Our marine robotics group at a university maps shallow reefs from a small boat. Divers now carry the instruments, which limits us to short dives and rough positions. We need a small tethered underwater vehicle with an open frame that can hover, hold its heading, pitch and roll, and work for a full day at a time. We build one, use it ourselves and will open it often to change electronics.

It carries equipment we already own: a scanning sonar 106 mm in diameter that must see all round, a second one 89 mm in diameter and about 400 mm long that must see from ahead to straight down, a small colour camera that must pan and tilt, and 3U computer cards (100 x 160 mm). Our pressure transducer has a G1/4 thread. If power fails, the vehicle must come up by itself and stay upright. It will bump coral, so the frame has to take the push of its own thrusters.

Parts and outside work should stay under A$45,000, leaving out the equipment we own. Our workshop turns, mills, welds, bends, prints and routes. Local firms cast, mould, forge, spin, laser-cut, plate, anodise and make circuit boards.

| Item | Target or limit |
|---|---|
| Number | 1 a year |
| Working depth, sea water | 20 m, IP68 |
| Thrust ahead / vertical | at least 230 N / 350 N |
| Supply through the tether | 300 V DC, 4.2 kW |
| Tether | 14 mm; pull 400 N; loaded bend at least 45 mm radius |
| Width x length x height | 1,500 x 1,550 x 1,250 mm |
| Mass in air | 135 kg |
| Lift when submerged | 1 to 5 kg |
| Camera travel | 50° each side, 25° up, 40° down |

## Design

**1. What the reef and the tether do to it**

Four load cases follow from the brief:
- 2 bar of sea outside.
- 400 N on the tether, from any side.
- The thrust of each thruster, both ways.
- Full ahead thrust against coral, on the frame or on what it carries.

**2. Five thrusters, because the supply stops there**

Heave, pitch and roll need three vertical thrusters. Surge and yaw need two more.
- A sixth would add sideways motion. Five drives at their 30 A peak take 5 x 30 x 24 = 3.6 kW, and everything else about 0.2 kW. A sixth makes 4.5 kW, over the 4.2 kW supply. We give up sway.
- Each thruster is to give 130 N: 260 N ahead and 390 N vertically.
- Through a duct exit of 105 mm radius, 130 N needs a jet power of √(130³ / (4 x 1,025 x 0.0346)) = 124 W. A 250 W motor allows for a propeller and duct at half efficiency.
- At 1,500 rpm, 250 W is 1.6 N m, which is the motor's rating; its peak is 3.2 N m. It drives the propeller directly.

Catalogue subsea thrusters would take a large share of the budget. We buy the magnets, armatures and brushes of 24 V trolling motors and make the housings. The nose bearing takes thrust both ways, and two lip seals with grease between them close the shaft.

**3. Two housings, one above the other**

One housing for everything would need about 1,120 mm of tube. With dome and rear cap it passes 1.3 m, which leaves too little of the 1,550 mm for the bow sonar and the tether. Its weight and lift would also lie at nearly the same height.

Two tubes of 280 x 560 mm, with axes 430 mm apart, solve both. The upper one holds computer and camera. The lower one holds the drives. About 7.5 litres of foam sit above the upper housing and nine 0.7 kg steel plates under the lower one, so the vehicle hangs upright. The plates also set the trim.

The bore is 256 mm: five amplifiers side by side take 169 mm, and a card cage 133 mm high needs a fan below it and leads beside it.

The sea hardly loads the tube: 0.2 x 140 / 12 = 2.3 MPa. The 12 mm wall is there for the M6 threads in its ends, which keep 2.5 mm of metal on each side. A 14 mm flat cap sees about 1.24 x 0.2 x 134² / 14² = 23 MPa before its holes are counted. The 8 mm acrylic dome sees 0.2 x 120 / (2 x 8) = 1.5 MPa.

**4. A narrow cage with a wide guard**

Two hoops, 330 mm apart, hold the housings.
- Side thrusters inside a wider cage would sit about 250 mm off centre. On the side rails they sit 486 mm out and give 2 x 130 x 0.486 = 126 N m of yaw, nearly twice as much. The guard rails protect them.
- The frame's tube is 25 x 2 mm 6061. In stainless steel, the 18 m of it would weigh 14 kg more in water and need nearly three times the foam.
- A side thruster's push, 160 mm from its rail, bends the rail by at most 21 N m, or 27 MPa. Welded 6061 yields at about 110 MPa.
- The fore thrusters stand on short posts. Coral pushing a duct with 260 N would bend an unbraced post to 129 MPa at its foot. A brace brings that to 59 MPa, or about 66 MPa with the twist from the thruster's 100 mm arm.

Fore ducts clear the tops of their posts, so a 100 mm arm is enough. The other ducts lie beside their tubes: 113 + 12.5 mm rules out 100 mm, and they get 160 mm arms.

**5. Three sensors that all want the front**

- **All-round sonar:** it stands on two masts, with its head 16 mm above the mast bolts.
- **Bow sonar:** it lies across the bow, ahead of the hoops, so it sees straight down.
- **Camera:** it looks through the dome between them. Its servos are rated at 0.15 N m; the 130 g camera, even 20 mm off balance, needs 0.03 N m.

The bow sonar blocks the way out for the power electronics. It therefore hangs on a bar that unbolts. One end is a wedge in a vee, so it returns at the same 35°. A shim fills the gap at the other end.

**6. Bringing the tether in**

The tether passes down through a flared mouth, where its centreline bends at 45 + 7 = 52 mm, then through two cleats that take the pull into the frame. A converter on the inside of the stern cap makes 24 V and gives its heat to the sea. Thrusters, lamps, sonars, tether and link each have their own size of connector. Twenty ties hold the leads along the tubes, away from the propellers.

**7. Keeping water and corrosion local**

The housings are linked by a jumper cable with water-blocked sockets, so a leak stays in one. Either leak sensor cuts the drives. Housings and pods sit on plastic and rubber, with zinc buttons of their own; two zinc discs protect the frame.

**Making it, once**

No costly tooling pays at one vehicle, so no casting or moulding.
- **Frame:** sawn or bent tube, notched, TIG-welded in a jig, painted. Each hoop is two halves, since a closed ring would run into the bender.
- **Housings, caps, pod bells:** turned 6061, anodised and painted.
- **Motor tubes:** turned steel, which closes the magnets' flux.
- **Shafts:** turned and ground 316.
- **Ducts, propellers, bumpers:** nylon powder printing, which forms blades and struts without moulds.
- **Thruster arms, cleats:** milled acetal, which insulates the pods.
- **Saddles:** routed polyethylene.
- **Straps:** bent 316 strip with rubber liners.
- **Trays, camera mount:** laser-cut and folded 5052.
- **Dome:** acrylic sheet formed over a plug, with a milled flange.
- **Bought:** motor parts, amplifiers, converter, connectors, seals, bearings, lamps, servos, fasteners.

**Assembly and service**

1. Weld and paint the frame. Fit saddles, foam and keel plates.
2. Set the housings against their saddles, on the locating pins, and strap them.
3. Build the pods from the nose; clamp them on. Fit the top sonar and lamps, and clamp the tether in its cleats.
4. Wire both trays on the bench, each on its cap. Slide the power tray in from the bow and the computer tray from the stern.
5. Plug the stern lid into the power tray, close lids and dome, and connect the outside plugs. Test each housing under vacuum.
6. Bolt in the sonar bar, tie the leads and trim in a tank.

To reach the drives, unplug the bow cap's leads, remove the sonar bar, and open and unplug the stern lid. The 280 mm bow cap then passes the bar's keyed seat with 3 mm to spare. Three screws jack a cap out.

**Check against the brief**

| Target | Verdict |
|---|---|
| One a year | Met: no tooling except jigs and a dome plug |
| 20 m | Stresses above are low; seals to be tested |
| Thrust | 260 N / 390 N by calculation with open ducts; to be tested with the grilles, which may cost a tenth at most |
| 4.2 kW | About 3.8 kW at peak before converter loss; to be tested |
| Tether | Bend met, 52 mm, for pulls from level upward; missed for pulls from below, until a longer flare, set above the stern crossbar, curves on downward at the same radius; 400 N pull to be tested, also with the tether across the frame's tubes |
| Size | Met: about 1,330 x 1,380 x 1,120 mm; the longer flare adds 40 mm of length |
| Push of its own thrusters | About 77 MPa in the guard rails, which share it, and 66 MPa in the braced posts; the whole frame to be tested |
| Mass | 110 kg estimated; to be weighed |
| Lift | Set with keel plates; lift and upright float to be tested |
| Camera | Met: 60° each side, 30° up, 45° down |
| Sonar views | Met; the tether will show behind |
| Cost | Not costed; motor parts, one size of frame tube and printed ducts serve it |

We accept these weak spots, save where a change is named:
- There is no sideways thrust.
- The ducts have no grilles, so the drives stay disarmed on deck. A swimmer's fingers can still reach the blades: both ends of each duct need a grille, and thrust must be tested with it.
- Motors and lamps need water for cooling. A water switch must keep both off in air, where a lamp could burn a hand.
- Coral narrower than the 305 mm between the hoops can reach the dome. Bars that unbolt must close this gap; they will cross the camera's picture.
- The hoops cross the camera's picture at about 44° of pan.
- There is no lifting eye; slings go round the top rails. They can slide and drop the vehicle: the rails need welded eyes, proof-loaded before the first lift.
- The bow sonar hangs on one clamp. The full 260 N on its end, 206 mm out, would tip that clamp with 54 N m and could bend it. It needs a second clamp, with the spacing worked out for this load.

The model that follows doesn't yet have the grilles, water switch, lifting eyes, dome bars, second sonar clamp or longer flare. Without the first three the vehicle can't be released for any use, and without the others not for work near coral.

design.py (build123d, millimetres) builds the pieces and their assembly, and ends with product, the parts list, where each made piece names the folder of its shop programs. Part 1 of 4:

FILE: design.py
"""A tethered reef-mapping submersible with five thrusters, two scanning sonars and a pan-and-tilt camera."""

from math import acos, atan2, cos, degrees, hypot, pi, radians, sin, sqrt, tan

from build123d import *


# ---- Threads: ISO metric coarse
PITCH = {3: 0.5, 4: 0.7, 5: 0.8, 6: 1, 8: 1.25, 10: 1.5}
CORE = {3: 2.5, 4: 3.3, 5: 4.2, 6: 5, 8: 6.8, 10: 8.5}
CLEAR = {3: 3.4, 4: 4.5, 5: 5.5, 6: 6.6, 8: 9, 10: 11}
RUN_OUT = 3  # pitches drilled under a blind thread
POINT = tan(radians(31))  # 118 degree drill
WASHER = {8: (8.4, 16, 1.6), 10: (10.5, 20, 2)}  # ISO 7089
WIDE_WASHER, SEALING_WASHER = (10.5, 30, 2.5), (5.7, 10, 1)  # ISO 7093 M10, bonded seal M5
CSK_HEAD = 1.12  # ISO 10642: the head's radius, in diameters

# ---- Frame: the bow points to -y, and all heights on the vehicle are measured from the guard rails
TUBE_D, TUBE_WALL, BEND_R = 25, 2, 75
TUBE_R = TUBE_D / 2
NOTCH_TRIM = 6.5  # a notched tube is sawn this far short of the axis that it meets
CAGE_X, CAGE_Y, CAGE_TOP, CAGE_BOTTOM = 165, 580, 375, -460
BROW, BILGE_RUN, BILGE_RISE, STERN_RUN, STERN_RISE = 110, 190, 210, 390, 270
SPLICE_Y = 40
GUARD_X, GUARD_Y = 635, 280
Z_MID = TUBE_R - CAGE_BOTTOM
BOW_PATH = [(SPLICE_Y, CAGE_TOP), (BROW - CAGE_Y, CAGE_TOP), (-CAGE_Y, CAGE_TOP - BROW), (-CAGE_Y, CAGE_BOTTOM + BILGE_RISE),
            (BILGE_RUN - CAGE_Y, CAGE_BOTTOM), (SPLICE_Y, CAGE_BOTTOM)]
STERN_PATH = [(SPLICE_Y, CAGE_TOP), (CAGE_Y - STERN_RUN, CAGE_TOP), (CAGE_Y, CAGE_TOP - STERN_RISE), (CAGE_Y, CAGE_BOTTOM + BILGE_RISE),
              (CAGE_Y - BILGE_RUN, CAGE_BOTTOM), (SPLICE_Y, CAGE_BOTTOM)]
BROW_BAR_Y, LOW_BAR_Z = -415, -193
SLEEVE_D, SLEEVE_HOLE, SLEEVE_L, SONAR_BAR_TAP = 16, 16.2, 29, 20  # the sonar bar unbolts, so that the power chassis can be drawn
# The bar's starboard end is a wedge, which its bolt draws into the vee of the key sleeve: it goes back at the same angle, without play.
# The port end stands clear of its sleeve, and a shim is picked to suit the frame as welded and painted
KEY_HEAD_D, KEY_HEAD_L, VEE_W, VEE_DEPTH, VEE_GAP, BAR_SHIM = 28, 9.5, 20, 4.5, 0.5, WASHER[8][2]
KEY_FACE = TUBE_R + KEY_HEAD_L
BAR_ENDS = (KEY_FACE - VEE_DEPTH + VEE_GAP - CAGE_X, CAGE_X - SLEEVE_L / 2 - BAR_SHIM)
WEDGE_TIP = VEE_W / 2 - VEE_DEPTH + VEE_GAP
BAR_PIN_D, BAR_PIN_L, BAR_PIN_X, BAR_PIN_TIGHT, BAR_PIN_PLAY = 3, 30, 7.5, 0.02, 0.03  # it clocks the sonar's foot on the bar
BILGE_L = hypot(BILGE_RUN, BILGE_RISE)
STERN_BAR_Z, STERN_FOOT, BRACE_FOOT = 40, 165, 60  # the last two are measured down the bilge's slope
BRACE_FOOT_AT, STERN_FOOT_AT = ((end * (CAGE_Y - BILGE_RUN * down / BILGE_L), CAGE_BOTTOM + BILGE_RISE * (1 - down / BILGE_L)) for end, down in ((-1, BRACE_FOOT), (1, STERN_FOOT)))
STERN_POST_PATH = [(CAGE_Y, STERN_BAR_Z), STERN_PATH[3], STERN_FOOT_AT]
RAIL_L = hypot(GUARD_X - CAGE_X, CAGE_Y - GUARD_Y)
RAIL_SWEEP = degrees(atan2(CAGE_Y - GUARD_Y, GUARD_X - CAGE_X))
MITRE = (90 - RAIL_SWEEP) / 2
FORE_STRUT_Y, AFT_STRUT_Y = (-205, -100), (250, -60)  # at the side rail, at the top rail
STRUT_SPAN = hypot(GUARD_X - CAGE_X, CAGE_TOP)
LOW_STRUT_Y, KNEE_Z = 235, -165
LOW_STRUT_PATH = [(GUARD_X, 0), (GUARD_X, KNEE_Z), (CAGE_X, CAGE_BOTTOM)]
POST_L, POST_LID_T, BRACE_Z = 290, 3, -240
BUMPER = [(-19, 0), (0, 23, 23.4), (108, 19, 240), (108, 0)]  # place along the front rail, radius, arc
BEAD_ROOM, BUMPER_PLAY, BUMPER_SCREWS, BUMPER_SEAT = 4.5, 0.2, [(44, -19.5), (44, 19.5)], 7
LEAD_D, CABLE_TIE_W, CABLE_TIE_T = 8, 7.6, 1.4
LEAD_OFF = TUBE_R + LEAD_D / 2
# No free length of a thruster's or a lamp's lead is long enough to reach a propeller.
# The ties are measured along the front rails from the cage, down the struts from their knees, and down the bilges' slopes
LAMP_TIE, UPRIGHT_TIE_Z, STRUT_TIE, BROW_TIE_X, BAR_TIE_X = 230, -96, 90, -55, 67
RAIL_TIES = (LAMP_TIE,), (75, 170, LAMP_TIE)
LOW_STRUT_TIES, KNEE_TIE_Z, BILGE_TIES = (490, 290), -112, (100, 130)

# ---- Housings: z of their own pieces runs along the axis
HULL_D, HULL_WALL, HULL_L = 280, 12, 560
HULL_R = HULL_D / 2
UPPER_Z, LOWER_Z, HULL_Y = 212, -218, -386
SEAL_BORE, SEAL_LAND, LEAD_IN, LEAD_ANGLE = 258, 28, 3.5, 15  # H8/f7
LEAD_RISE = LEAD_IN * tan(radians(LEAD_ANGLE))
CAP_T, SPIGOT_D, SPIGOT_L, POCKET_D, POCKET_FILLET = 14, 257.9, 24, 216, 3
HULL_CORD, GROOVE_W, GROOVE_DEPTH, GROOVES_Z = 3.5, 4.8, 2.75, (-9, -17)
GROOVE_ROOT = SPIGOT_D - 2 * GROOVE_DEPTH
BOLT_R, BOLT_COUNT, BOLT_TAP = 134.5, 8, 24
BOLTS = [(BOLT_R * cos(a), BOLT_R * sin(a)) for a in (2 * pi * (k + 0.5) / BOLT_COUNT for k in range(BOLT_COUNT))]
# A cap's dowel finds its hole from 27 out and its screws catch from 21 out, before the first O-ring grips at 16; three of them jack it out again
DOWEL_D, DOWEL_L, DOWEL_IN, DOWEL_CLEAR, DOWEL_TIGHT, DOWEL_CSK, DOWEL_ROOM = 5, 40, 13, 5.2, 0.03, 7, 30
JACK_COUNT = 3
JACKS = [(BOLT_R * sin(a), BOLT_R * cos(a)) for a in (2 * pi * k / JACK_COUNT for k in range(JACK_COUNT))]
EDGE = 0.5
EDGE_BREAK = 0.3  # on both faces of the sonar panel and of the bridge and floor plates
DOME_R, DOME_T, DOME_FILLET, DOME_FLANGE_R = 120, 8, 2, 130
# The flange is formed with stock on it. Its top, fillet and neck are milled, and it is faced from below to a flat foot under the wall,
# 6.8 wide inside the O-ring: 1.9 MPa at 20 m
FLANGE_T, FLANGE_STOCK = 4.5, 1.5
RING_T, RING_BORE, RING_RECESS, RING_CHAMFER = 14, 245, 261, 5
# The ring seats on metal and bears on the acrylic only through a gasket of 70 Shore, with about 12 kN (2.5 MPa) against the O-ring's 3
GASKET_BORE, GASKET_T, GASKET_SQUEEZE = 248, 3, 0.5
RECESS_DEPTH = FLANGE_T + GASKET_T - GASKET_SQUEEZE
FACE_SEAL_R, FACE_GROOVE_DEPTH = 124.9, 2.7
CROWN_R, CROWN_H, CROWN_ARC, CROWN_FLAT, CROWN_WALL, CROWN_SIDE, CROWN_FLOOR = 127, 96, 112, 52, 9, 39, 63  # rounded stern cap
# Thrusters, lamps and sonars each have a size of connector of their own, so that no plug enters another kind's socket
PORT_D, PORT_PITCH = 12.7, 1.27  # 1/2-20 UNF
LAMP_PORT_D, LAMP_PORT_PITCH = 11.11, 1.27  # 7/16-20 UNF
SONAR_PORT_D, SONAR_PORT_PITCH = 15.88, 1.411  # 5/8-18 UNF
TETHER_PORT_D, TETHER_PORT_PITCH = 19.05, 1.5875  # 3/4-16 UNF
LINK_PORT_D, LINK_PORT_PITCH = 25.4, 1.814  # 1-14 UNS
GAUGE_PORT_D, GAUGE_PORT_PITCH = 13.16, 1.337  # G1/4
BOW_PORTS = [(18, 86), (-18, 86), (74, 0), (-74, 0), (56, 46), (-56, 46), (0, 24)]  # lamps, fore thrusters, side thrusters, bow sonar
TETHER_PORT, LINK_PORT, REAR_PORT, GAUGE_PORT, VACUUM_PORT = (-80, 14), (80, 14), (80, -32), (-80, -32), (70, 60)
CAP_EARTH, CAP_EARTH_TAP = (-84, 80), 8
SONAR_PORT, CROWN_VACUUM_PORT, CROWN_LINK_PORT = (24, 14), (-24, 14), (0, -22)
# Each housing and each pod is insulated from the frame, and has a zinc button of its own on a bare seat
BUTTON_D, BUTTON_T, BUTTON_WEB, BUTTON_TAP, CAP_BUTTON = 25, 10, 5, 8.5, (0, 38)

# ---- Saddles, straps, float and keel: y of their own pieces points from the housing's axis to the saddle
SADDLE_T, SADDLE_Y, SADDLE_SPAN = 30, -180, 300  # inner face of the front saddle, and the room between the two
CREST_X, CREST_Y, SHOULDER_X, SLOPE = 28, 235, 149, 29
SHOULDER_Y = CREST_Y - (SHOULDER_X - CREST_X) * tan(radians(SLOPE))
HORN_X, HORN_Y, HORN_TOP, STRAP_BOLT_X, HORN_FILLET = 188, 75, 112, 166, 6.5
# A strap's foot rests on the horn's heel only: the gap beside it lets the nut draw the strap to 400 N.
# The bolt then carries 960 N (1.5 N m), and the polyethylene 1.7 MPa under the nut's pad and 1.6 under the heel
HEEL, HORN_GAP, HORN_ROOT_X, PAD_T = 12, 6.5, 110, 5
SEAT_PIN_D, SEAT_PIN_L, SEAT_PIN_OUT, SEAT_PIN_TIGHT, SEAT_HOLE_D, SEAT_HOLE = 10, 30, 6, 0.05, 10.4, 7  # it keeps a housing from sliding and rolling
SEAT_PIN_Z = SADDLE_Y - SADDLE_T / 2 - HULL_Y
TIE_HOLES = [(-45, 185), (45, 185)]
PLATE_T, PLATE_CLEAR, PLATE_FOOT, PLATE_EAR, PLATE_NECK = 5, 3, 125, 8, 40
GUSSET_L, GUSSET_TIP, GUSSET_SNIPE = 35, 5, 6
BRIDGE_RAIL_Y, FLOOR_RAIL_Y = CAGE_TOP - UPPER_Z, LOWER_Z - CAGE_BOTTOM
ANODE_AT, ANODE_D, ANODE_T = (98, 222), 44, 14
FLOAT_SLICES = 6
FLOAT_T = SADDLE_SPAN / FLOAT_SLICES
STRAP_W, STRAP_T, STRAP_BEND, LINER_T, LINER_GAP = 30, 2, 3, 3, 2.5
STRAP_EDGE = 0.5  # the strip is rolled with round edges
# The keel is a stack of plates on each floor plate, fore and aft. A plate weighs 0.6 kg in water, and moving one aft lifts the bow 2 degrees.
# For fresh water the aft plate and two from the fore stack come off
KEEL_W, KEEL_H, KEEL_T, KEEL_PLATES, KEEL_BOLTS = 150, 60, 10, (8, 1), (150, 90)

# ---- Thruster: z runs from the nose to the propeller, and is 0 in the middle of the duct
DUCT_R, DUCT_L, THROAT_R, EXIT_R, EXIT_WALL = 113, 110, 101, 105, 4
POD_D, POD_BORE, POD_SEAT, POD_LAND = 90, 82, 83, 16
POD_R = POD_D / 2
# Two flats on the motor tube, over the middles of the poles where it carries no flux, lie between lands of the clamp: a slack clamp
# lets the pod neither slide (2.6 MPa on the acetal under thrust and weight) nor turn. The plays include 0.22 of coat
POD_FLATS, POD_KEY_Z, POD_FLATS_PLAY, POD_KEY_PLAY = 86, -135, 0.5, 0.6
POD_Z0, POD_Z1, NOSE_Z, NOSE_FLAT, NOSE_ARC, NOSE_LAND = -215, -75, -312, 13, 125, 14
BELL_SPIGOT_D, BELL_SPIGOT_L, POD_CORD, POD_GROOVE_W, POD_GROOVE_DEPTH = 82.94, 14, 2.5, 3.4, 1.95
POD_GROOVE_ROOT = BELL_SPIGOT_D - 2 * POD_GROOVE_DEPTH
TAIL_T, BOSS_D, BOSS_L = 12, 50, 16
TAIL_FACE = POD_Z1 + TAIL_T
BEARING_BORE, BEARING_D, BEARING_W, BEARING_SHOULDER = 10, 26, 8, 20  # ball bearing 6000
BEARING_TIGHT = 0.01  # the journals are m5, the seats H7
LIP_D, LIP_W, LIP_BORE_L = 22, 6, 13  # two shaft seals 10 x 22 x 6
TIE_R, TIE_SEAT_Z, TIE_SEAT_D, TIE_L, TIE_TAP = 35, -252, 12, 175, 14
DUCT_SCREWS = [(36 * cos(a), 36 * sin(a)) for a in (radians(45 + 90 * k) for k in range(4))]
DUCT_SEAT, DUCT_SEAT_D, DUCT_TAP, DUCT_PLAY = 4, 8, 9.5, 0.4
STRUT_COUNT, STRUT_T, STRUT_CHORD = 4, 10, 16
NOSE_ROOM, NOSE_ROOM_Z, NOSE_CONE_Z, NOSE_DRILL_D, NOSE_DRILL_Z = 50, -250, -280, 22, -286
GLAND_D, GLAND_PITCH, GLAND_CORE, GLAND_TAP, GLAND_SEAL_T, GLAND_GAP = 16, 1.5, 14.5, 12, 1.2, 1
CARRIER_D, CARRIER_T, CARRIER_PILOT, CARRIER_PLAY = 80, 5, 8, 0.04
CARRIER_Z = POD_Z0 + BELL_SPIGOT_L
CARRIER_SCREW_R, CARRIER_TAP, WIRE_R, WIRE_HOLE, WAVE_GAP = 35, 11, 19, 6, 1
# The nose bearing takes the thrust both ways, between carrier and retainer and between shoulder and clip; the tail bearing floats on the wave washer
RETAINER_T, RETAINER_BORE, RETAINER_WIRE_HOLE, SHAFT_STUB = 2, 22, 6.5, 4
CLIP_GROOVE, CLIP_D, CLIP_T, CLIP_PLAY = 7, 14, 0.9, 0.05  # DIN 6799
POD_BUTTON_Z, POD_BUTTON_SPOT = -231, 2
STACK_D, STACK_Z, STACK_L, COIL_D, COIL_L, COMMUTATOR_D, COMMUTATOR_L = 62, -163, 56, 54, 14, 26, 16
MAGNET_BORE, MAGNET_L, MAGNET_ARC, GLUE_GAP, BRUSH_PLATE_T = 63.5, 70, 130, 0.08, 2
# Spacers fill the gaps between the magnets, and the through-bolts run in their slots: that times the field to the brushes within a degree
SPACER_L, SPACER_BORE, SPACER_PLAY = 40, 65, 0.5  # the play is in degrees
COMMUTATOR_LEAD = 2
SHAFT_D, SHAFT_TIGHT, SHAFT_NUT, SHAFT_THREAD_L, SHAFT_RELIEF_D, SHAFT_RELIEF = 13, 0.03, 8, 17, 6.2, 2.5
SEAL_TRACK_D = 9.96  # the tail bearing slides over it to its seat
SHAFT_Z0, SHAFT_Z1 = CARRIER_Z + CARRIER_T, POD_Z1 - BELL_SPIGOT_L  # its two shoulders
NOSE_BEARING_Z, BRUSH_PLATE_Z = SHAFT_Z0 - BEARING_W, SHAFT_Z0 + RETAINER_T
HUB_Z0, HUB_Z1, HUB_D, HUB_END_D, HUB_BORE = -45, -7, 50, 30, 10.3
SHAFT_STEP_Z, PIN_Z, PIN_D, PIN_L, PIN_PLAY, PIN_TIGHT = HUB_Z1 - 2, HUB_Z0 + 4, 4, 24, 0.3, 0.02
PROP_R, PROP_PITCH, PROP_Z, BLADE_COUNT, BLADE_EDGE = 98, 90, -22, 2, 1.2
BLADE = [(12, 26, 10), (34, 50, 9), (56, 70, 7), (78, 84, 5), (100, 90, 3.5)]  # radius, chord, thickness

# ---- Thruster arms and tether cleats: x runs from what is held to the frame tube
ARM_T, SPLIT, SHORT_ARM, LONG_ARM, ARM_NECK, ARM_FILLET = 35, 0.5, 100, 160, 20, 8
POD_EAR, POD_SCREW, POD_CAP_WALL, EAR_T, EAR_FILLET = 70, 62, 9, 13.5, 6.5
TUBE_EAR, TUBE_SCREW, TUBE_CAP_T, CLAMP_SEAT_D, CLAMP_TAP, CLAMP_BACK = 30, 21, 20, 11, 18, 26
PEG_D, PEG_X, PEG_HOLE, PEG_BEAD_D, PEG_BEAD = 12, (10, 20), 12.4, 18, 2.5  # a peg on the tube keeps each clamp from turning and sliding
TETHER_D, GRIP_D, GRIP_OUT, CLEAT_BORE, CLEAT_L = 14, 20, 20, 19, 52
FORE_Y, DUCT_Z = -335, -65
SIDE_Y, SIDE_DROOP = 70, 21
CLEAT_TOP, CLEAT_Z = 20, -192
# The tether leaves upward through a bellmouth on the first cleat: pulled to any side, it bends to R52, 3.7 of its diameters
MOUTH_BORE, MOUTH_THROAT, MOUTH_R, MOUTH_LIP, MOUTH_RIM, MOUTH_FOOT_D, MOUTH_FOOT_H = 16, 3, 45, 5, 8, 46, 22
MOUTH_SCREWS, MOUTH_TAP = [(x, y) for x in (-12.5, 12.5) for y in (-11, 11)], 17
MOUTH_CREST, MOUTH_H = MOUTH_BORE / 2 + MOUTH_R, MOUTH_THROAT + MOUTH_R

# ---- Rail clamps: x points from the tube to what they carry
FOOT_W, FOOT_T, FOOT_H, FOOT_SCREW, FOOT_SEAT, FOOT_SEAT_D, FOOT_ROUND, KEEPER_H = 52, 22, 26.5, 19, 13, 9.5, 9, 18

# ---- Top sonar and its bracket
MAST_Y, MAST_D, MAST_BORE, MAST_L = -270, 22, 9, 136
PANEL_T, PANEL_H, PANEL_DROP, PANEL_HOLE_D, PANEL_HOLE_X = 5, 98, 2, 36, 97
PANEL_Z = CAGE_TOP + FOOT_H + MAST_L - PANEL_DROP - PANEL_H / 2
TOP_SONAR_D, TOP_SONAR_Z, TOP_BODY_L, TOP_BOOT_D, TOP_SONAR_L, BOOT_WALL = 106, 395, 165, 98, 250, 3
CRADLE_W, CRADLE_WEB, TOP_BANDS, CRADLE_SCREW = 56, 10, (-37, 37), 16
BAND_W, BAND_T, BAND_GROOVE, BAND_TIGHT = 12, 0.6, (14, 1.2), 0.2

# ---- Bow sonar
BOW_SONAR_D, BOW_SONAR_X, BOW_BOOT_L, BOW_REACH, BOW_DROOP = 89, (-166, 150), 56, 80, 35
BOW_CRADLE_X, BOW_BANDS, BOW_KEY, KEY_PLAY = (-82, 42), (-70, 30), 2, 0.2
BOW_CRADLE_BACK = BOW_REACH - FOOT_H + BOW_KEY
CSK_D = 18.2  # seat for ISO 10642 M8

# ---- Lamps
LAMP_X, LAMP_DROP, LAMP_TILT, LAMP_W, YOKE_W, YOKE_T, YOKE_BEND, YOKE_END = 425, 114, 15, 56, 25, 5, 10, 11

# ---- Trays: y runs from the cap that carries the tray, and its top is z = 0
POWER_L, COMPUTER_L = TRAY_LENGTHS = 410, 470
TRAY_W, TRAY_T, TRAY_DROP, TRAY_FLANGE, TRAY_TAB, TRAY_NOTCH, TAB_CHAMFER = 200, 4, 55, 20, 37, 9, 8
TRAY_SCREWS, TRAY_TAP = [(-84, -80), (84, -80)], 15  # seen along the housing's axis
SKID_T, SKID_R, SKID_DRAIN_R = 12, 127, 7
RUNNER_WALL, RUNNER_H, RUNNER_GRIP, RUNNER_PLAY = 2, 13, 0.04, 1  # they keep the trays' edges off the seal bores
LOWER_LEAK, UPPER_LEAK = LEAKS = (0, 240), (0, 404)
LEAK_D, LEAK_PITCH, LEAK_GAP = 10, 1, 3  # the tip is wetted by 60 ml, 3 deep
LEAK_L = HULL_R - HULL_WALL - TRAY_DROP - LEAK_GAP
AMPS, AMP_HOLES = [(36 * k, 125) for k in (-2, -1, 0, 1, 2)], [(0, -61), (0, 61)]
CONTACTOR, CONTACTOR_HOLES = (-58, 241), [(0, -34), (0, 34)]
CONTACTOR_STUD, STUD_TAP, STUD_FUSE_T, STUD_FUSE_L = 13, 10, 2, 36
FUSES, FUSE_HOLES, FUSE_PITCH, SPUR_FUSES = (50, 241), [(0, -38), (0, 38)], 9, (-27, 27)  # the outer two fuses are the shunt regulator's and the precharge's
RESISTORS = [(30, 345), (66, 345)]  # the precharge's and the lamps', under the tray
RESISTOR_SIZE, RESISTOR_HOLES, RESISTOR_WAY = (20, 48, 14), [(0, -29), (0, 29)], (-10, 268)
SHUNT, SHUNT_HOLES = (-44, 312), [(-38, 0), (38, 0)]
FAN, FAN_HOLES = (0, 32), [(-38, 0), (38, 0)]  # it carries the amplifiers' 75 W to the housing's wall, about 17 K over the water
LID_SOCKET, LID_SOCKET_HOLES, LID_SOCKET_SIZE = (-44, 372), [(x, y) for x in (-30, 30) for y in (-20, 20)], (88, 26, 42)
LID_PLUG_Z, LID_PLUG_L, LID_PLUG_EAR, LID_PLUG_SCREWS = 24, 28, 4, (-38, 38)
# The converter is bolted to the stern cap on thermal paste: its 175 W at rated thrust leave by the wet face, about 12 K over the water
CONVERTER_HOLES, CONVERTER_TAP = [(x, y) for x in (-44, 44) for y in (-76, 76)], 8.5
BOARD, BOARD_SIZE, BOARD_T, BOARD_HOLE, BOARD_CORNER = (48, 345), (84, 100), 1.6, 3.2, 3
BOARD_HOLES, STANDOFF_D, STANDOFF_L = [(x, y) for x in (-37, 37) for y in (-45, 45)], 4.2, 10
BOARD_PLUGS = {"supply": (9, -42), "coil": (24, -43), "card": (-16, -26), "port lamp": (34, -26), "starboard lamp": (34, -12), "command": (-37, 26),
               "lower sensor": (-5, 43), "upper sensor": (9, 43), "stop loop": (23, 43), "top sonar": (11, -8), "bow sonar": (21, -8), "fan": (-18, -8),
               "lamp resistor": (34, 14), "precharge": (-32, -32)}
LOWER_DRIER, UPPER_DRIER = (-68, 32), (-70, 290)
CARD_CAGE, CAGE_HOLES, CARD_SLOTS = (0, 115), [(x, y) for x in (-63, 63) for y in (-70, 70)], (-30, -10, 10, 30)
CAGE_SIZE, CARD_SCREWS = (110, 180, 133), (5, 128)  # CompactPCI 3U
# A fan under the tray blows about 35 m3/h up between the cards and along the housing's wall, and the air returns through the tray's windows.
# With 42 W on the cards, in water of 28 C, the air enters them at about 38 C and they stand at about 56
CARD_FAN_W, CARD_FAN_T, CARD_FAN_BORE, CARD_FAN_PITCH = 92, 26.5, 88, 82.5
CARD_FAN_HOLES = [(x * CARD_FAN_PITCH / 2, y * CARD_FAN_PITCH / 2) for x in (-1, 1) for y in (-1, 1)]
AIR_WINDOWS = [(CARD_CAGE, CARD_FAN_BORE), ((-6, 246), 60), ((-64, 238), 36), ((62, 230), 36), ((58, 436), 32)]
GYRO, GYRO_HOLES = (0, 340), [(x, y) for x in (-38, 38) for y in (-48, 48)]
COMPASS, COMPASS_HOLES = (70, 385), [(0, -28), (0, 28)]
TILT_SENSOR, TILT_HOLES = (-70, 385), [(0, -18), (0, 18)]
DRIVER, DRIVER_HOLES = (-64, 436), [(0, -20), (0, 20)]
UNIT_FOOT, LUG_T = 3, 1
GYRO_WAY, WAY_D, LOOP_Y = (52, 268), 20, 448

# ---- Camera mount: the origin is where pan and tilt cross
CAMERA_Y, CAMERA_W, CAMERA_GAP, MOUNT_T, MOUNT_W = -410, 36, 4, 3, 32
BOOM_W, BOOM_HOLES, BOOM_Y0 = 52, [(x, y) for x in (-18, 18) for y in (425, 450)], 415
BOOM_PIVOT = HULL_Y + HULL_L - SPIGOT_L - CAMERA_Y
SERVO_CASE, SERVO_SHIFT, SERVO_HOLES, SERVO_FLANGE, SERVO_PLAY = (40, 20), 10, [(x, y) for x in (-14, 34) for y in (-5, 5)], 2.5, 0.6
HORN_H, HORN_HOLES, CAMERA_HOLES = 13.5, [(0, -7), (0, 7)], [(0, -8), (0, 8)]
YOKE_FLOOR = HORN_H - TRAY_DROP
CRADLE_X = CAMERA_W / 2 + CAMERA_GAP + MOUNT_T
YOKE_X = CRADLE_X + HORN_H
YOKE_TOP, MOUNT_END = 42, 14
# The camera's two leads arch over the tray: this slack lets it pan and tilt to the ends without pulling on a plug
CAMERA_LOOP_Y, CAMERA_LOOP_H = 410, 145

BOTTOM, TOP = (Align.CENTER, Align.CENTER, Align.MIN), (Align.CENTER, Align.CENTER, Align.MAX)
UP, DOWN = (0, 0, 1), (0, 0, -1)


# ---------------------------------------------------------------- features
def shifted(places, holes):
    return [(x + u, y + v) for x, y in places for u, v in holes]


def outline(points, plane=Plane.XY):
    """A face through points; a third number is the radius of the arc that leads there, positive if it turns right."""
    with BuildSketch(plane) as sketch:
        with BuildLine():
            for a, b in zip(points, points[1:] + points[:1]):
                RadiusArc(a[:2], b[:2], b[2]) if len(b) > 2 else Line(a[:2], b[:2])
        make_face()
    return sketch.sketch


def both_sides(half):
    """An outline's right half, followed by its mirror image."""
    arcs = [p[2:] for p in half[1:] + [(0, 0)]]
    left = [(-p[0], p[1], *arc) for p, arc in zip(half, arcs)][::-1]
    return half + left


def turned(points):
    revolve(outline(points, Plane.XZ), Axis.Z)


def drill(at, along, d, depth, point=False):
    with Locations(Plane(at, z_dir=along)):
        Cylinder(d / 2, depth, align=BOTTOM, mode=Mode.SUBTRACT)
        if point:
            with Locations((0, 0, depth)):
                Cone(d / 2, 0, d / 2 * POINT, align=BOTTOM, mode=Mode.SUBTRACT)


def tap(at, along, size, depth):
    drill(at, along, CORE[size], depth + RUN_OUT * PITCH[size], point=True)
    drill(at, along, size, depth)


def disc(d, z0, z1, mode=Mode.ADD):
    with Locations((0, 0, z0)):
        Cylinder(d / 2, z1 - z0, align=BOTTOM, mode=mode)


def block(x0, x1, y0, y1, z0, z1, mode=Mode.ADD):
    with Locations((x0, y0, z0)):
        Box(x1 - x0, y1 - y0, z1 - z0, align=Align.MIN, mode=mode)


def hexagon(across, z0, z1):
    with BuildSketch(Plane.XY.offset(z0)) as sketch:
        RegularPolygon(across / 2, 6, major_radius=False)
    extrude(sketch.sketch, z1 - z0)
    turn = across / 2 / cos(pi / 6) + 0.1
    lead = 0.3 * (turn - across / 2) + 0.2
    revolve(outline([(across / 2 - 0.2, z1), (turn, z1 - lead), (turn, z1)], Plane.XZ), Axis.Z, mode=Mode.SUBTRACT)


def folded(points, thickness, radius, side, plane):
    """The section of a bent strip: points are the corners of one face, and the metal lies on that side of them."""
    with BuildSketch(plane) as sketch:
        with BuildLine() as line:
            Polyline(points)
            for a, b, c in zip(points, points[1:], points[2:]):
                left = (b[0] - a[0]) * (c[1] - b[1]) > (b[1] - a[1]) * (c[0] - b[0])
                corner = line.vertices().sort_by_distance((*b, 0))[0]
                fillet(corner, radius + thickness * (left == (side == Side.LEFT)))
            offset(amount=thickness, side=side)
        make_face()
    return sketch.sketch


# ---------------------------------------------------------------- frame
def bent_tube(points):
    with BuildPart() as part:
        with BuildLine() as path:
            FilletPolyline(points, radius=BEND_R)
        with BuildSketch(Plane((*points[0], 0), z_dir=Vector(points[1]) - Vector(points[0]))):
            Circle(TUBE_R)
            Circle(TUBE_R - TUBE_WALL, mode=Mode.SUBTRACT)
        sweep(path=path.line)
    return part.part


def tube_stock(x0, x1):
    with BuildSketch(Plane.YZ.offset(x0)) as section:
        Circle(TUBE_R)
        Circle(TUBE_R - TUBE_WALL, mode=Mode.SUBTRACT)
    extrude(section.sketch, x1 - x0)


def notch(at, along):
    with Locations(Plane(at, z_dir=along)):
        Cylinder(TUBE_R, 4 * TUBE_D, rotation=(0, 0, 17), mode=Mode.SUBTRACT)


def notched_tube(length, along=UP, far=None):
    with BuildPart() as part:
        tube_stock(NOTCH_TRIM, length - NOTCH_TRIM)
        notch((0, 0, 0), along)
        notch((length, 0, 0), far or along)
    return part.part


def strut_lay(ends):
    """An upper strut's length, and the way that the rails run in its own coordinates."""
    length = hypot(STRUT_SPAN, ends[1] - ends[0])
    return length, ((ends[1] - ends[0]) / length, 0, STRUT_SPAN / length)


def trimmed(points):
    ends = [Vector(a) + (Vector(b) - Vector(a)).normalized() * NOTCH_TRIM for a, b in ((points[0], points[1]), (points[-1], points[-2]))]
    return [(ends[0].X, ends[0].Y), *points[1:-1], (ends[1].X, ends[1].Y)]


def notched_bend(points):
    with BuildPart() as part:
        add(bent_tube(trimmed(points)))
        for end in (points[0], points[-1]):
            notch((*end, 0), UP)
    return part.part


def make_bow_hoop():
    with BuildPart() as part:
        add(bent_tube(BOW_PATH))
        drill((-CAGE_Y, LOW_BAR_Z, -TUBE_D), UP, SLEEVE_HOLE, 2 * TUBE_D)
    return part.part


def make_stern_hoop():
    return bent_tube(STERN_PATH)


def make_crossbar():
    return notched_tube(2 * CAGE_X)


def make_fore_strut():
    return notched_tube(*strut_lay(FORE_STRUT_Y))


def make_aft_strut():
    return notched_tube(*strut_lay(AFT_STRUT_Y))


def make_low_strut():
    return notched_bend(LOW_STRUT_PATH)


def make_stern_post():
    return notched_bend(STERN_POST_PATH)


def brace_lay():
    """The brace's length, and the ways that the post and the bilge run in its own coordinates."""
    span = Vector(BRACE_FOOT_AT) - Vector(FORE_Y, BRACE_Z)
    ways = [Vector(0, 1), Vector(-BILGE_RUN, BILGE_RISE) / BILGE_L]
    return span.length, *((way.dot(span) / span.length, 0, abs(way.cross(span).Z) / span.length) for way in ways)


def make_post_brace():
    return notched_tube(*brace_lay())


def make_bar_sleeve():
    with BuildPart() as part:
        disc(SLEEVE_D, -SLEEVE_L / 2, SLEEVE_L / 2)
        disc(CLEAR[8], -SLEEVE_L / 2, SLEEVE_L / 2, Mode.SUBTRACT)
    return part.part


def key_sleeve_outside():
    """From the end that the bolt's washer bears on to the face of the head."""
    r, head = SLEEVE_D / 2, KEY_HEAD_D / 2
    return [(r - EDGE, SLEEVE_L / 2), (r, SLEEVE_L / 2 - EDGE), (r, -TUBE_R), (head, -TUBE_R), (head, -KEY_FACE)]


def make_key_sleeve():  # its vee runs along x
    with BuildPart() as part:
        turned([(CLEAR[8] / 2, SLEEVE_L / 2), *key_sleeve_outside(), (CLEAR[8] / 2, -KEY_FACE)])
        vee = both_sides([(VEE_W / 2, -KEY_FACE), (VEE_W / 2 - VEE_DEPTH, VEE_DEPTH - KEY_FACE)])
        extrude(outline(vee, Plane.YZ), KEY_HEAD_D, both=True, mode=Mode.SUBTRACT)
    return part.part


BAR_PIN_WAY = Vector(-cos(radians(BOW_DROOP)), -sin(radians(BOW_DROOP)), 0)
BAR_PIN_AT = Vector(0, 0, BAR_PIN_X) - BAR_PIN_WAY * TUBE_R


def make_sonar_bar():  # x points aft, and y up
    keyed, plain = BAR_ENDS
    with BuildPart() as part:
        disc(TUBE_D, keyed, plain)
        for side in (-1, 1):
            flank = [(side * WEDGE_TIP, keyed), (side * TUBE_D, keyed), (side * TUBE_D, keyed + TUBE_D - WEDGE_TIP)]
            extrude(outline(flank, Plane.YZ), TUBE_D, both=True, mode=Mode.SUBTRACT)
        tap((0, 0, keyed), UP, 8, SONAR_BAR_TAP)
        tap((0, 0, plain), DOWN, 8, SONAR_BAR_TAP)
        drill(BAR_PIN_AT, BAR_PIN_WAY, BAR_PIN_D - BAR_PIN_TIGHT, TUBE_D)
    return part.part


def make_clamp_peg():
    with BuildPart() as part:
        with BuildSketch(Plane.YZ.offset(PEG_X[0])):
            Circle(PEG_D / 2)
        extrude(amount=PEG_X[1] - PEG_X[0])
        notch((0, 0, 0), UP)
    return part.part


def make_guard_rail():
    with BuildPart() as part:
        tube_stock(NOTCH_TRIM, RAIL_L + TUBE_D)
        notch((0, 0, 0), UP)
        split(bisect_by=Plane((RAIL_L, 0, 0), z_dir=(cos(radians(MITRE)), sin(radians(MITRE)), 0)), keep=Keep.BOTTOM)
    return part.part


def make_side_rail():
    with BuildPart() as part:
        tube_stock(-GUARD_Y - TUBE_D, GUARD_Y + TUBE_D)
        for end in (-1, 1):
            split(bisect_by=Plane((end * GUARD_Y, 0, 0), z_dir=(end * cos(radians(MITRE)), sin(radians(MITRE)), 0)), keep=Keep.BOTTOM)
    return part.part


def make_fore_post():
    with BuildPart() as part:
        tube_stock(NOTCH_TRIM, POST_L)
        notch((0, 0, 0), UP)
    return part.part


def make_post_lid():
    with BuildPart() as part:
        disc(TUBE_D - TUBE_WALL, 0, POST_LID_T)
    return part.part


def bridge_face():
    """Its ends reach half round the rails."""
    ear = BRIDGE_RAIL_Y + TUBE_R + PLATE_EAR
    with BuildSketch() as sketch:
        add(outline(both_sides([(CREST_X, CREST_Y), (CREST_X + (CREST_Y - ear) / tan(radians(SLOPE)), ear), (CAGE_X, ear),
                                (CAGE_X, BRIDGE_RAIL_Y - TUBE_D), (CAGE_X - TUBE_D, PLATE_FOOT)])))
        Circle(HULL_R + PLATE_CLEAR, mode=Mode.SUBTRACT)
        with Locations((-CAGE_X, BRIDGE_RAIL_Y), (CAGE_X, BRIDGE_RAIL_Y)):
            Circle(TUBE_R, mode=Mode.SUBTRACT)
        with Locations(TIE_HOLES):
            Circle(CLEAR[10] / 2, mode=Mode.SUBTRACT)
    return sketch.sketch


def make_bridge_plate():
    with BuildPart() as part:
        extrude(bridge_face(), PLATE_T, dir=UP)
    return part.part


def floor_face():
    edge, foot = CAGE_X - NOTCH_TRIM, FLOOR_RAIL_Y + TUBE_R - 3
    with BuildSketch() as sketch:
        add(outline(both_sides([(edge, foot), (CAGE_X, FLOOR_RAIL_Y), (CAGE_X, FLOOR_RAIL_Y - PLATE_NECK), (edge / 2, HULL_R + 4 * PLATE_CLEAR)])))
        with Locations((-CAGE_X, FLOOR_RAIL_Y), (CAGE_X, FLOOR_RAIL_Y)):
            Circle(TUBE_R, mode=Mode.SUBTRACT)
        with Locations(TIE_HOLES):
            Circle(CLEAR[10] / 2, mode=Mode.SUBTRACT)
        with Locations(ANODE_AT):
            Circle(CLEAR[8] / 2, mode=Mode.SUBTRACT)
    return sketch.sketch


def make_floor_plate():
    with BuildPart() as part:
        extrude(floor_face(), PLATE_T, dir=UP)
    return part.part


def make_gusset():  # x runs along the plate and y along the rail
    with BuildPart() as part:
        extrude(outline([(GUSSET_SNIPE, 0), (GUSSET_L, 0), (GUSSET_L, GUSSET_TIP), (GUSSET_TIP, GUSSET_L), (0, GUSSET_L), (0, GUSSET_SNIPE)]), PLATE_T, dir=UP)
    return part.part


def bumper_half(side):
    """Half of the sleeve round a guard's corner: x runs along the front rail."""
    turn = radians(90 + RAIL_SWEEP)
    with BuildPart() as part:
        revolve(outline(BUMPER), Axis.X, 180)
        if side < 0:
            mirror(about=Plane.XY, mode=Mode.REPLACE)
        for way in ((1, 0, 0), (cos(turn), -sin(turn), 0)):
            drill(-Vector(way) * (TUBE_R * tan(radians(MITRE)) + 1), way, TUBE_D + 2 * BUMPER_PLAY, 2 * BUMPER[-1][0])
        Sphere(TUBE_R + BEAD_ROOM, mode=Mode.SUBTRACT)
        for x, y in BUMPER_SCREWS:
            if side > 0:
                drill((x, y, 0), UP, CLEAR[4], TUBE_D)
                drill((x, y, BUMPER_SEAT), UP, 8.6, TUBE_D)
            else:
                drill((x, y, 0), DOWN, 3.3, 13)
    return part.part


def make_bumper_cover():
    return bumper_half(1)


def make_bumper_base():
    return bumper_half(-1)


# ---------------------------------------------------------------- saddles, straps, float, keel
def saddle_face():
    with BuildSketch() as sketch:
        add(outline(both_sides([(CREST_X, CREST_Y), (SHOULDER_X, SHOULDER_Y), (SHOULDER_X, HORN_TOP), (HORN_X, HORN_TOP), (HORN_X, HORN_Y),
                                (HORN_X - HEEL, HORN_Y), (HORN_ROOT_X, HORN_Y + HORN_GAP)])))
        fillet([v for v in sketch.vertices() if abs(abs(v.X) - SHOULDER_X) + abs(v.Y - HORN_TOP) < 0.01], HORN_FILLET)
        Circle(HULL_R, mode=Mode.SUBTRACT)
        with Locations(TIE_HOLES):
            Circle(CLEAR[10] / 2, mode=Mode.SUBTRACT)
    return sketch.sketch


def make_saddle():
    with BuildPart() as part:
        extrude(saddle_face(), SADDLE_T, dir=UP)
        for x in (-STRAP_BOLT_X, STRAP_BOLT_X):
            drill((x, HORN_Y, SADDLE_T / 2), (0, 1, 0), CLEAR[8], HORN_TOP - HORN_Y + 1)
        drill((0, HULL_R - 1, SADDLE_T / 2), (0, 1, 0), SEAT_PIN_D - SEAT_PIN_TIGHT, SEAT_PIN_L - SEAT_PIN_OUT + 1, point=True)
    return part.part


def float_face():
    with BuildSketch() as sketch:
        add(outline(both_sides([(CREST_X, CREST_Y), (SHOULDER_X, SHOULDER_Y), (SHOULDER_X, HORN_TOP)])))
        Circle(HULL_R + 1, mode=Mode.SUBTRACT)
        with Locations(TIE_HOLES):
            Circle(CLEAR[10] / 2, mode=Mode.SUBTRACT)
    return sketch.sketch


def make_float_slice():
    with BuildPart() as part:
        extrude(float_face(), FLOAT_T, dir=UP)
    return part.part


def make_strap():
    inner = HULL_R + LINER_GAP
    with BuildPart() as part:
        with BuildSketch():
            Circle(inner + STRAP_T)
            Circle(inner, mode=Mode.SUBTRACT)
            split(bisect_by=Plane.XZ, keep=Keep.TOP)
            add(folded([(inner, 0), (inner, HORN_Y), (HORN_X, HORN_Y)], STRAP_T, STRAP_BEND, Side.RIGHT, Plane.XY))
            add(folded([(-inner, 0), (-inner, HORN_Y), (-HORN_X, HORN_Y)], STRAP_T, STRAP_BEND, Side.LEFT, Plane.XY))
        extrude(amount=STRAP_W, dir=UP)
        rims = part.edges().group_by(Axis.Z)
        fillet([edge for edge in rims[0] + rims[-1] if edge.length > 2 * STRAP_T], STRAP_EDGE)
        for x in (-STRAP_BOLT_X, STRAP_BOLT_X):
            drill((x, HORN_Y, STRAP_W / 2), (0, -1, 0), CLEAR[8], STRAP_T)
    return part.part


def make_strap_pad():  # its bolt is the origin
    toe = HULL_R + LINER_GAP + STRAP_T + STRAP_BEND
    with BuildPart() as part:
        with BuildSketch():
            with Locations(((toe + HORN_X) / 2 - STRAP_BOLT_X, 0)):
                RectangleRounded(HORN_X - toe, STRAP_W, 3)
            Circle(CLEAR[8] / 2, mode=Mode.SUBTRACT)
        extrude(amount=PAD_T)
    return part.part


def make_nut_pad():
    with BuildPart() as part:
        with BuildSketch():
            RectangleRounded(2 * (STRAP_BOLT_X - SHOULDER_X - HORN_FILLET), SADDLE_T, 3)
            Circle(CLEAR[8] / 2, mode=Mode.SUBTRACT)
        extrude(amount=PAD_T)
    return part.part


def make_strap_liner():  # drawn free: the strap squeezes it by a sixth
    with BuildPart() as part:
        with BuildSketch():
            Circle(HULL_R + LINER_GAP)
            Circle(HULL_R + LINER_GAP - LINER_T, mode=Mode.SUBTRACT)
            split(bisect_by=Plane.XZ, keep=Keep.TOP)
        extrude(amount=STRAP_W, dir=UP)
    return part.part


def make_keel():
    with BuildPart() as part:
        Box(KEEL_W, KEEL_H, KEEL_T, align=BOTTOM)
        for x, _ in TIE_HOLES:
            drill((x, 0, 0), UP, CLEAR[10], KEEL_T)
    return part.part


# ---------------------------------------------------------------- housings
def hull_bore():
    """The seal land at the end z = 0, from the mouth inward."""
    r = SEAL_BORE / 2
    return [(r + LEAD_RISE, 0), (r, LEAD_IN), (r, SEAL_LAND), (HULL_R - HULL_WALL, SEAL_LAND + 2)]


def make_hull_tube():
    near = [(HULL_R, EDGE), (HULL_R - EDGE, 0), *hull_bore()]
    with BuildPart() as part:
        turned(near + [(r, HULL_L - z) for r, z in near[::-1]])
        for z, way in ((0, UP), (HULL_L, DOWN)):
            for x, y in BOLTS:
                tap((x, y, z), way, 6, BOLT_TAP)
            drill((BOLT_R, 0, z), way, DOWEL_CLEAR, DOWEL_ROOM, point=True)
            with Locations(Plane((BOLT_R, 0, z), z_dir=way)):
                Cone(DOWEL_CSK / 2, 0, DOWEL_CSK / 2, align=BOTTOM, mode=Mode.SUBTRACT)
        drill((0, -HULL_R, SEAT_PIN_Z), (0, 1, 0), SEAT_HOLE_D, SEAT_HOLE)
    return part.part


def cap_spigot():
    """From the spigot's end to the flange's rim."""
    r = SPIGOT_D / 2
    return [(r - LEAD_RISE, -SPIGOT_L), (r, LEAD_IN - SPIGOT_L), (r, 0), (HULL_R - EDGE, 0), (HULL_R, EDGE)]


def cap_rim():
    return [(HULL_R, CAP_T - 2 * EDGE), (HULL_R - 2 * EDGE, CAP_T)]


def cap_pocket():
    """From the mouth to the floor."""
    r = POCKET_D / 2
    return [(r + EDGE, -SPIGOT_L), (r, EDGE - SPIGOT_L), (r, -POCKET_FILLET), (r - POCKET_FILLET, 0, -POCKET_FILLET)]


def backward(points):
    arcs = [(-p[2],) if len(p) > 2 else () for p in points[1:]] + [()]
    return [(*p[:2], *arc) for p, arc in zip(points, arcs)][::-1]


def cap_features(dowel_x, carries_tray=False):
    for z in GROOVES_Z:
        r0, r1 = GROOVE_ROOT / 2, HULL_R
        revolve(outline([(r0, z - GROOVE_W / 2), (r1, z - GROOVE_W / 2), (r1, z + GROOVE_W / 2), (r0, z + GROOVE_W / 2)], Plane.XZ), Axis.Z, mode=Mode.SUBTRACT)
    for x, y in BOLTS:
        drill((x, y, 0), UP, CLEAR[6], CAP_T)
    for x, y in JACKS:
        drill((x, y, 0), UP, 6, CAP_T)
    drill((dowel_x, 0, 0), UP, DOWEL_D - DOWEL_TIGHT, CAP_T)
    for x, y in TRAY_SCREWS if carries_tray else ():
        tap((x, y, -SPIGOT_L), UP, 5, TRAY_TAP)


def flat_cap(ports, dowel_x, carries_tray):
    with BuildPart() as part:
        turned([(0, 0), *backward(cap_pocket()), *cap_spigot(), *cap_rim(), (0, CAP_T)])
        cap_features(dowel_x, carries_tray)
        for (x, y), d, _ in ports:
            drill((x, y, 0), UP, d, CAP_T)
    return part.part


BOW_CAP_PORTS = [*((at, LAMP_PORT_D, LAMP_PORT_PITCH) for at in BOW_PORTS[:2]), *((at, PORT_D, PORT_PITCH) for at in BOW_PORTS[2:6]),
                 (BOW_PORTS[6], SONAR_PORT_D, SONAR_PORT_PITCH)]
STERN_CAP_PORTS = [(TETHER_PORT, TETHER_PORT_D, TETHER_PORT_PITCH), (REAR_PORT, PORT_D, PORT_PITCH), (VACUUM_PORT, PORT_D, PORT_PITCH),
                   (GAUGE_PORT, GAUGE_PORT_D, GAUGE_PORT_PITCH), (LINK_PORT, LINK_PORT_D, LINK_PORT_PITCH)]
CROWN_PORTS = [(SONAR_PORT, SONAR_PORT_D, SONAR_PORT_PITCH), (CROWN_VACUUM_PORT, PORT_D, PORT_PITCH), (CROWN_LINK_PORT, LINK_PORT_D, LINK_PORT_PITCH)]


def make_bow_cap():
    return flat_cap(BOW_CAP_PORTS, -BOLT_R, True)


def make_stern_cap():
    with BuildPart() as part:
        add(flat_cap(STERN_CAP_PORTS, BOLT_R, False))
        tap((*CAP_EARTH, -SPIGOT_L), UP, 4, CAP_EARTH_TAP)
        for x, y in CONVERTER_HOLES:
            tap((x, y, 0), UP, 4, CONVERTER_TAP)
        tap((*CAP_BUTTON, CAP_T), DOWN, 4, BUTTON_TAP)
    return part.part


def crown_outside():
    return [(CROWN_R, CAP_T), (CROWN_FLAT, CROWN_H, -CROWN_ARC)]


def crown_inside():
    """From the mouth to the floor."""
    return [*cap_pocket()[:2], (POCKET_D / 2, CROWN_SIDE), (CROWN_FLOOR, CROWN_H - CAP_T, CROWN_WALL - CROWN_ARC)]


def make_crown_cap():
    with BuildPart() as part:
        turned([(0, CROWN_H - CAP_T), *backward(crown_inside()), *cap_spigot(), *cap_rim(), *crown_outside(), (0, CROWN_H)])
        cap_features(-BOLT_R, True)
        for (x, y), d, _ in CROWN_PORTS:
            drill((x, y, CROWN_H), DOWN, d, CAP_T)
        tap((*CAP_BUTTON, CROWN_H), DOWN, 4, BUTTON_TAP)
    return part.part


def make_dome_seat():
    r = POCKET_D / 2
    with BuildPart() as part:
        turned([*cap_spigot(), *cap_rim(), (r + EDGE, CAP_T), (r, CAP_T - EDGE), *backward(cap_pocket()[:2])])
        cap_features(BOLT_R)
        with BuildSketch(Plane.XY.offset(CAP_T)):
            Circle(FACE_SEAL_R + GROOVE_W / 2)
            Circle(FACE_SEAL_R - GROOVE_W / 2, mode=Mode.SUBTRACT)
        extrude(amount=-FACE_GROOVE_DEPTH, mode=Mode.SUBTRACT)
    return part.part


def dome_ring_bore():
    """From the face that lies on the seat to the front."""
    r = RING_BORE / 2
    return [(RING_RECESS / 2, 0), (RING_RECESS / 2, RECESS_DEPTH), (r + EDGE, RECESS_DEPTH), (r, RECESS_DEPTH + EDGE), (r, RING_T - RING_CHAMFER), (r + RING_CHAMFER, RING_T)]


def make_dome_ring():
    with BuildPart() as part:
        turned([*dome_ring_bore(), (HULL_R - EDGE, RING_T), (HULL_R, RING_T - EDGE), (HULL_R, EDGE), (HULL_R - EDGE, 0)])
        for x, y in BOLTS:
            drill((x, y, 0), UP, CLEAR[6], RING_T)
    return part.part

def dome_skin(inward):
    """A face of the dome as formed, from the flange to the pole, so far inside the outer one."""
    ball, blend = DOME_R - inward, DOME_FILLET + inward
    z = FLANGE_T + FLANGE_STOCK + DOME_FILLET
    r = sqrt((DOME_R + DOME_FILLET) ** 2 - z**2)
    share = ball / (ball + blend)
    return [(r, z - blend), (r * share, z * share, blend), (0, ball, -ball)]


def make_dome():
    formed = FLANGE_T + FLANGE_STOCK
    with BuildPart() as part:
        turned([(DOME_FLANGE_R, formed - DOME_T), (DOME_FLANGE_R, formed), *dome_skin(0), *backward(dome_skin(DOME_T))])
        split(bisect_by=Plane.XY)
        milled = [(HULL_R, RING_T), (HULL_R, FLANGE_T), (DOME_R + DOME_FILLET, FLANGE_T), (DOME_R, FLANGE_T + DOME_FILLET, DOME_FILLET), (DOME_R, RING_T)]
        revolve(outline(milled, Plane.XZ), Axis.Z, mode=Mode.SUBTRACT)
    return part.part


def make_dome_gasket():  # drawn free: the ring squeezes it by a sixth
    with BuildPart() as part:
        with BuildSketch():
            Circle(DOME_FLANGE_R)
            Circle(GASKET_BORE / 2, mode=Mode.SUBTRACT)
        extrude(amount=GASKET_T)
    return part.part


# ---------------------------------------------------------------- thruster
def pod_bore():
    """The seal land of the motor tube, from its mouth at z = 0 inward."""
    r = POD_SEAT / 2
    return [(r + LEAD_RISE, 0), (r, LEAD_IN), (r, POD_LAND), (POD_BORE / 2, POD_LAND + 1)]


def make_motor_tube():
    near = [(POD_R, EDGE), (POD_R - EDGE, 0), *pod_bore()]
    with BuildPart() as part:
        turned([(r, POD_Z0 + z) for r, z in near] + [(r, POD_Z1 - z) for r, z in near[::-1]])
        with Locations((0, 0, POD_KEY_Z)):
            with PolarLocations(POD_FLATS / 2, 2, start_angle=90):
                Box(POD_R, POD_D, ARM_T + POD_KEY_PLAY, align=(Align.MIN, Align.CENTER, Align.CENTER), mode=Mode.SUBTRACT)
    return part.part


def bell_spigot(z, way):
    """From the end of a bell's spigot to its rim; z is the shoulder, and the spigot points that way."""
    r = BELL_SPIGOT_D / 2
    return [(r - EDGE, z + way * BELL_SPIGOT_L), (r, z + way * (BELL_SPIGOT_L - 1.5)), (r, z), (POD_R - EDGE, z), (POD_R, z - way * EDGE)]


def bell_groove(z):
    r0, half = POD_GROOVE_ROOT / 2, POD_GROOVE_W / 2
    revolve(outline([(r0, z - half), (POD_R, z - half), (POD_R, z + half), (r0, z + half)], Plane.XZ), Axis.Z, mode=Mode.SUBTRACT)


NOSE_GROOVE_Z, TAIL_GROOVE_Z = POD_Z0 + BELL_SPIGOT_L / 2, POD_Z1 - BELL_SPIGOT_L / 2
BOSS_Z = TAIL_FACE + BOSS_L


def nose_outside():
    return [(POD_R, POD_Z0 - NOSE_LAND), (NOSE_FLAT, NOSE_Z, NOSE_ARC)]


def nose_inside():
    r = NOSE_ROOM / 2
    return [(r + EDGE, CARRIER_Z), (r, CARRIER_Z - EDGE), (r, NOSE_ROOM_Z), (NOSE_DRILL_D / 2, NOSE_CONE_Z)]


def make_nose_bell():
    with BuildPart() as part:
        turned([(0, CARRIER_Z), *bell_spigot(POD_Z0, 1), *nose_outside(), (0, NOSE_Z)])
        revolve(outline([(0, CARRIER_Z), *nose_inside(), (0, NOSE_CONE_Z)], Plane.XZ), Axis.Z, mode=Mode.SUBTRACT)
        drill((0, 0, CARRIER_Z), DOWN, NOSE_DRILL_D, CARRIER_Z - NOSE_DRILL_Z, point=True)
        drill((0, 0, NOSE_Z), UP, GLAND_CORE, NOSE_DRILL_Z - NOSE_Z)
        drill((0, 0, NOSE_Z), UP, GLAND_D, GLAND_TAP)
        bell_groove(NOSE_GROOVE_Z)
        for side in (-1, 1):
            drill((side * TIE_R, 0, CARRIER_Z), DOWN, CLEAR[5], CARRIER_Z - TIE_SEAT_Z)
            with BuildSketch(Plane.XY.offset(TIE_SEAT_Z)):
                with Locations((side * POD_R, 0)):
                    SlotCenterToCenter(2 * (POD_R - TIE_R), TIE_SEAT_D)
            extrude(amount=NOSE_Z - TIE_SEAT_Z, mode=Mode.SUBTRACT)
            tap((0, side * CARRIER_SCREW_R, CARRIER_Z), DOWN, 4, CARRIER_TAP)
        drill((0, POD_R, POD_BUTTON_Z), (0, -1, 0), BUTTON_D + 1, POD_BUTTON_SPOT)
        tap((0, POD_R - POD_BUTTON_SPOT, POD_BUTTON_Z), (0, -1, 0), 4, BUTTON_TAP)
    return part.part


def tail_outside():
    r = BOSS_D / 2
    return [(POD_R, TAIL_FACE - EDGE), (POD_R - EDGE, TAIL_FACE), (r, TAIL_FACE), (r, BOSS_Z - 1), (r - 1, BOSS_Z)]


def bearing_seat(z, way, depth):
    """From the mouth at z inward."""
    r = BEARING_D / 2
    return [(r + EDGE, z), (r, z + way * EDGE), (r, z + way * depth), (BEARING_SHOULDER / 2, z + way * depth)]


def lip_seat():
    r = LIP_D / 2
    return [(r + EDGE, BOSS_Z), (r, BOSS_Z - 1), (r, BOSS_Z - LIP_BORE_L), (BEARING_SHOULDER / 2, BOSS_Z - LIP_BORE_L)]


def make_tail_bell():
    with BuildPart() as part:
        turned([*bell_spigot(POD_Z1, -1), *tail_outside(), *lip_seat(), *bearing_seat(SHAFT_Z1, 1, BEARING_W + WAVE_GAP)[::-1]])
        bell_groove(TAIL_GROOVE_Z)
        for side in (-1, 1):
            tap((side * TIE_R, 0, SHAFT_Z1), UP, 5, TIE_TAP)
        for x, y in DUCT_SCREWS:
            tap((x, y, TAIL_FACE), DOWN, 4, DUCT_TAP)
    return part.part


def carrier_outside():
    """From the pilot's end to the face that carries the brushes."""
    pilot, r, end = (NOSE_ROOM - CARRIER_PLAY) / 2, CARRIER_D / 2, CARRIER_Z - CARRIER_PILOT
    return [(pilot - EDGE, end), (pilot, end + EDGE), (pilot, CARRIER_Z), (r, CARRIER_Z), (r, SHAFT_Z0)]


CARRIER_HOLES = [((side * x, side * y), d) for side in (-1, 1) for x, y, d in ((TIE_R, 0, CLEAR[5]), (0, CARRIER_SCREW_R, CLEAR[4]), (0, WIRE_R, WIRE_HOLE))]


def make_bearing_carrier():
    with BuildPart() as part:
        turned([*carrier_outside(), *bearing_seat(SHAFT_Z0, -1, BEARING_W), (BEARING_SHOULDER / 2, CARRIER_Z - CARRIER_PILOT)])
        for (x, y), d in CARRIER_HOLES:
            drill((x, y, SHAFT_Z0), DOWN, d, CARRIER_T + CARRIER_PILOT)
    return part.part


def make_bearing_retainer():
    with BuildPart() as part:
        with BuildSketch():
            Circle(CARRIER_D / 2)
            Circle(RETAINER_BORE / 2, mode=Mode.SUBTRACT)
            for at, d in CARRIER_HOLES:
                with Locations(at):
                    Circle((RETAINER_WIRE_HOLE if d == WIRE_HOLE else d) / 2, mode=Mode.SUBTRACT)
        extrude(amount=RETAINER_T)
    return part.part


def make_magnet_spacer():
    z0, r0, r1, arc = STACK_Z + (STACK_L - SPACER_L) / 2, SPACER_BORE / 2, POD_BORE / 2 - GLUE_GAP, 180 - MAGNET_ARC - SPACER_PLAY
    with BuildPart() as part:
        revolve(outline([(r0, z0), (r1, z0), (r1, z0 + SPACER_L), (r0, z0 + SPACER_L)], Plane.XZ.rotated((0, 0, -arc / 2))), Axis.Z, arc)
        with BuildSketch(Plane.XY.offset(z0)):
            SlotCenterToCenter(2 * TIE_R, CLEAR[5])
        extrude(amount=SPACER_L, mode=Mode.SUBTRACT)
    return part.part


SHAFT_START, SHAFT_END = NOSE_BEARING_Z - SHAFT_STUB, SHAFT_STEP_Z + SHAFT_THREAD_L
CLIP_Z = NOSE_BEARING_Z - CLIP_T - CLIP_PLAY


def shaft_profile():
    seat, track, core, nut = (BEARING_BORE + BEARING_TIGHT) / 2, SEAL_TRACK_D / 2, (SHAFT_D + SHAFT_TIGHT) / 2, SHAFT_NUT / 2
    return [(seat - EDGE, SHAFT_START), (seat, SHAFT_START + EDGE), (seat, SHAFT_Z0), (core - EDGE, SHAFT_Z0), (core, SHAFT_Z0 + 1),
            (core, SHAFT_Z1), (seat, SHAFT_Z1), (seat, SHAFT_Z1 + BEARING_W), (track, SHAFT_Z1 + BEARING_W + 1), (track, SHAFT_STEP_Z - 1.5),
            (track - EDGE, SHAFT_STEP_Z), (SHAFT_RELIEF_D / 2, SHAFT_STEP_Z), (SHAFT_RELIEF_D / 2, SHAFT_STEP_Z + SHAFT_RELIEF),
            (nut, SHAFT_STEP_Z + SHAFT_RELIEF), (nut, SHAFT_END - 0.8), (nut - 0.8, SHAFT_END)]


def make_shaft():  # knurled under the armature's stack
    with BuildPart() as part:
        turned([(0, SHAFT_START), *shaft_profile(), (0, SHAFT_END)])
        add(make_ring(CLIP_GROOVE, SHAFT_D, CLIP_T + CLIP_PLAY, CLIP_Z), mode=Mode.SUBTRACT)
        drill((0, -BEARING_BORE, PIN_Z), (0, 1, 0), PIN_D - PIN_TIGHT, 2 * BEARING_BORE)
    return part.part
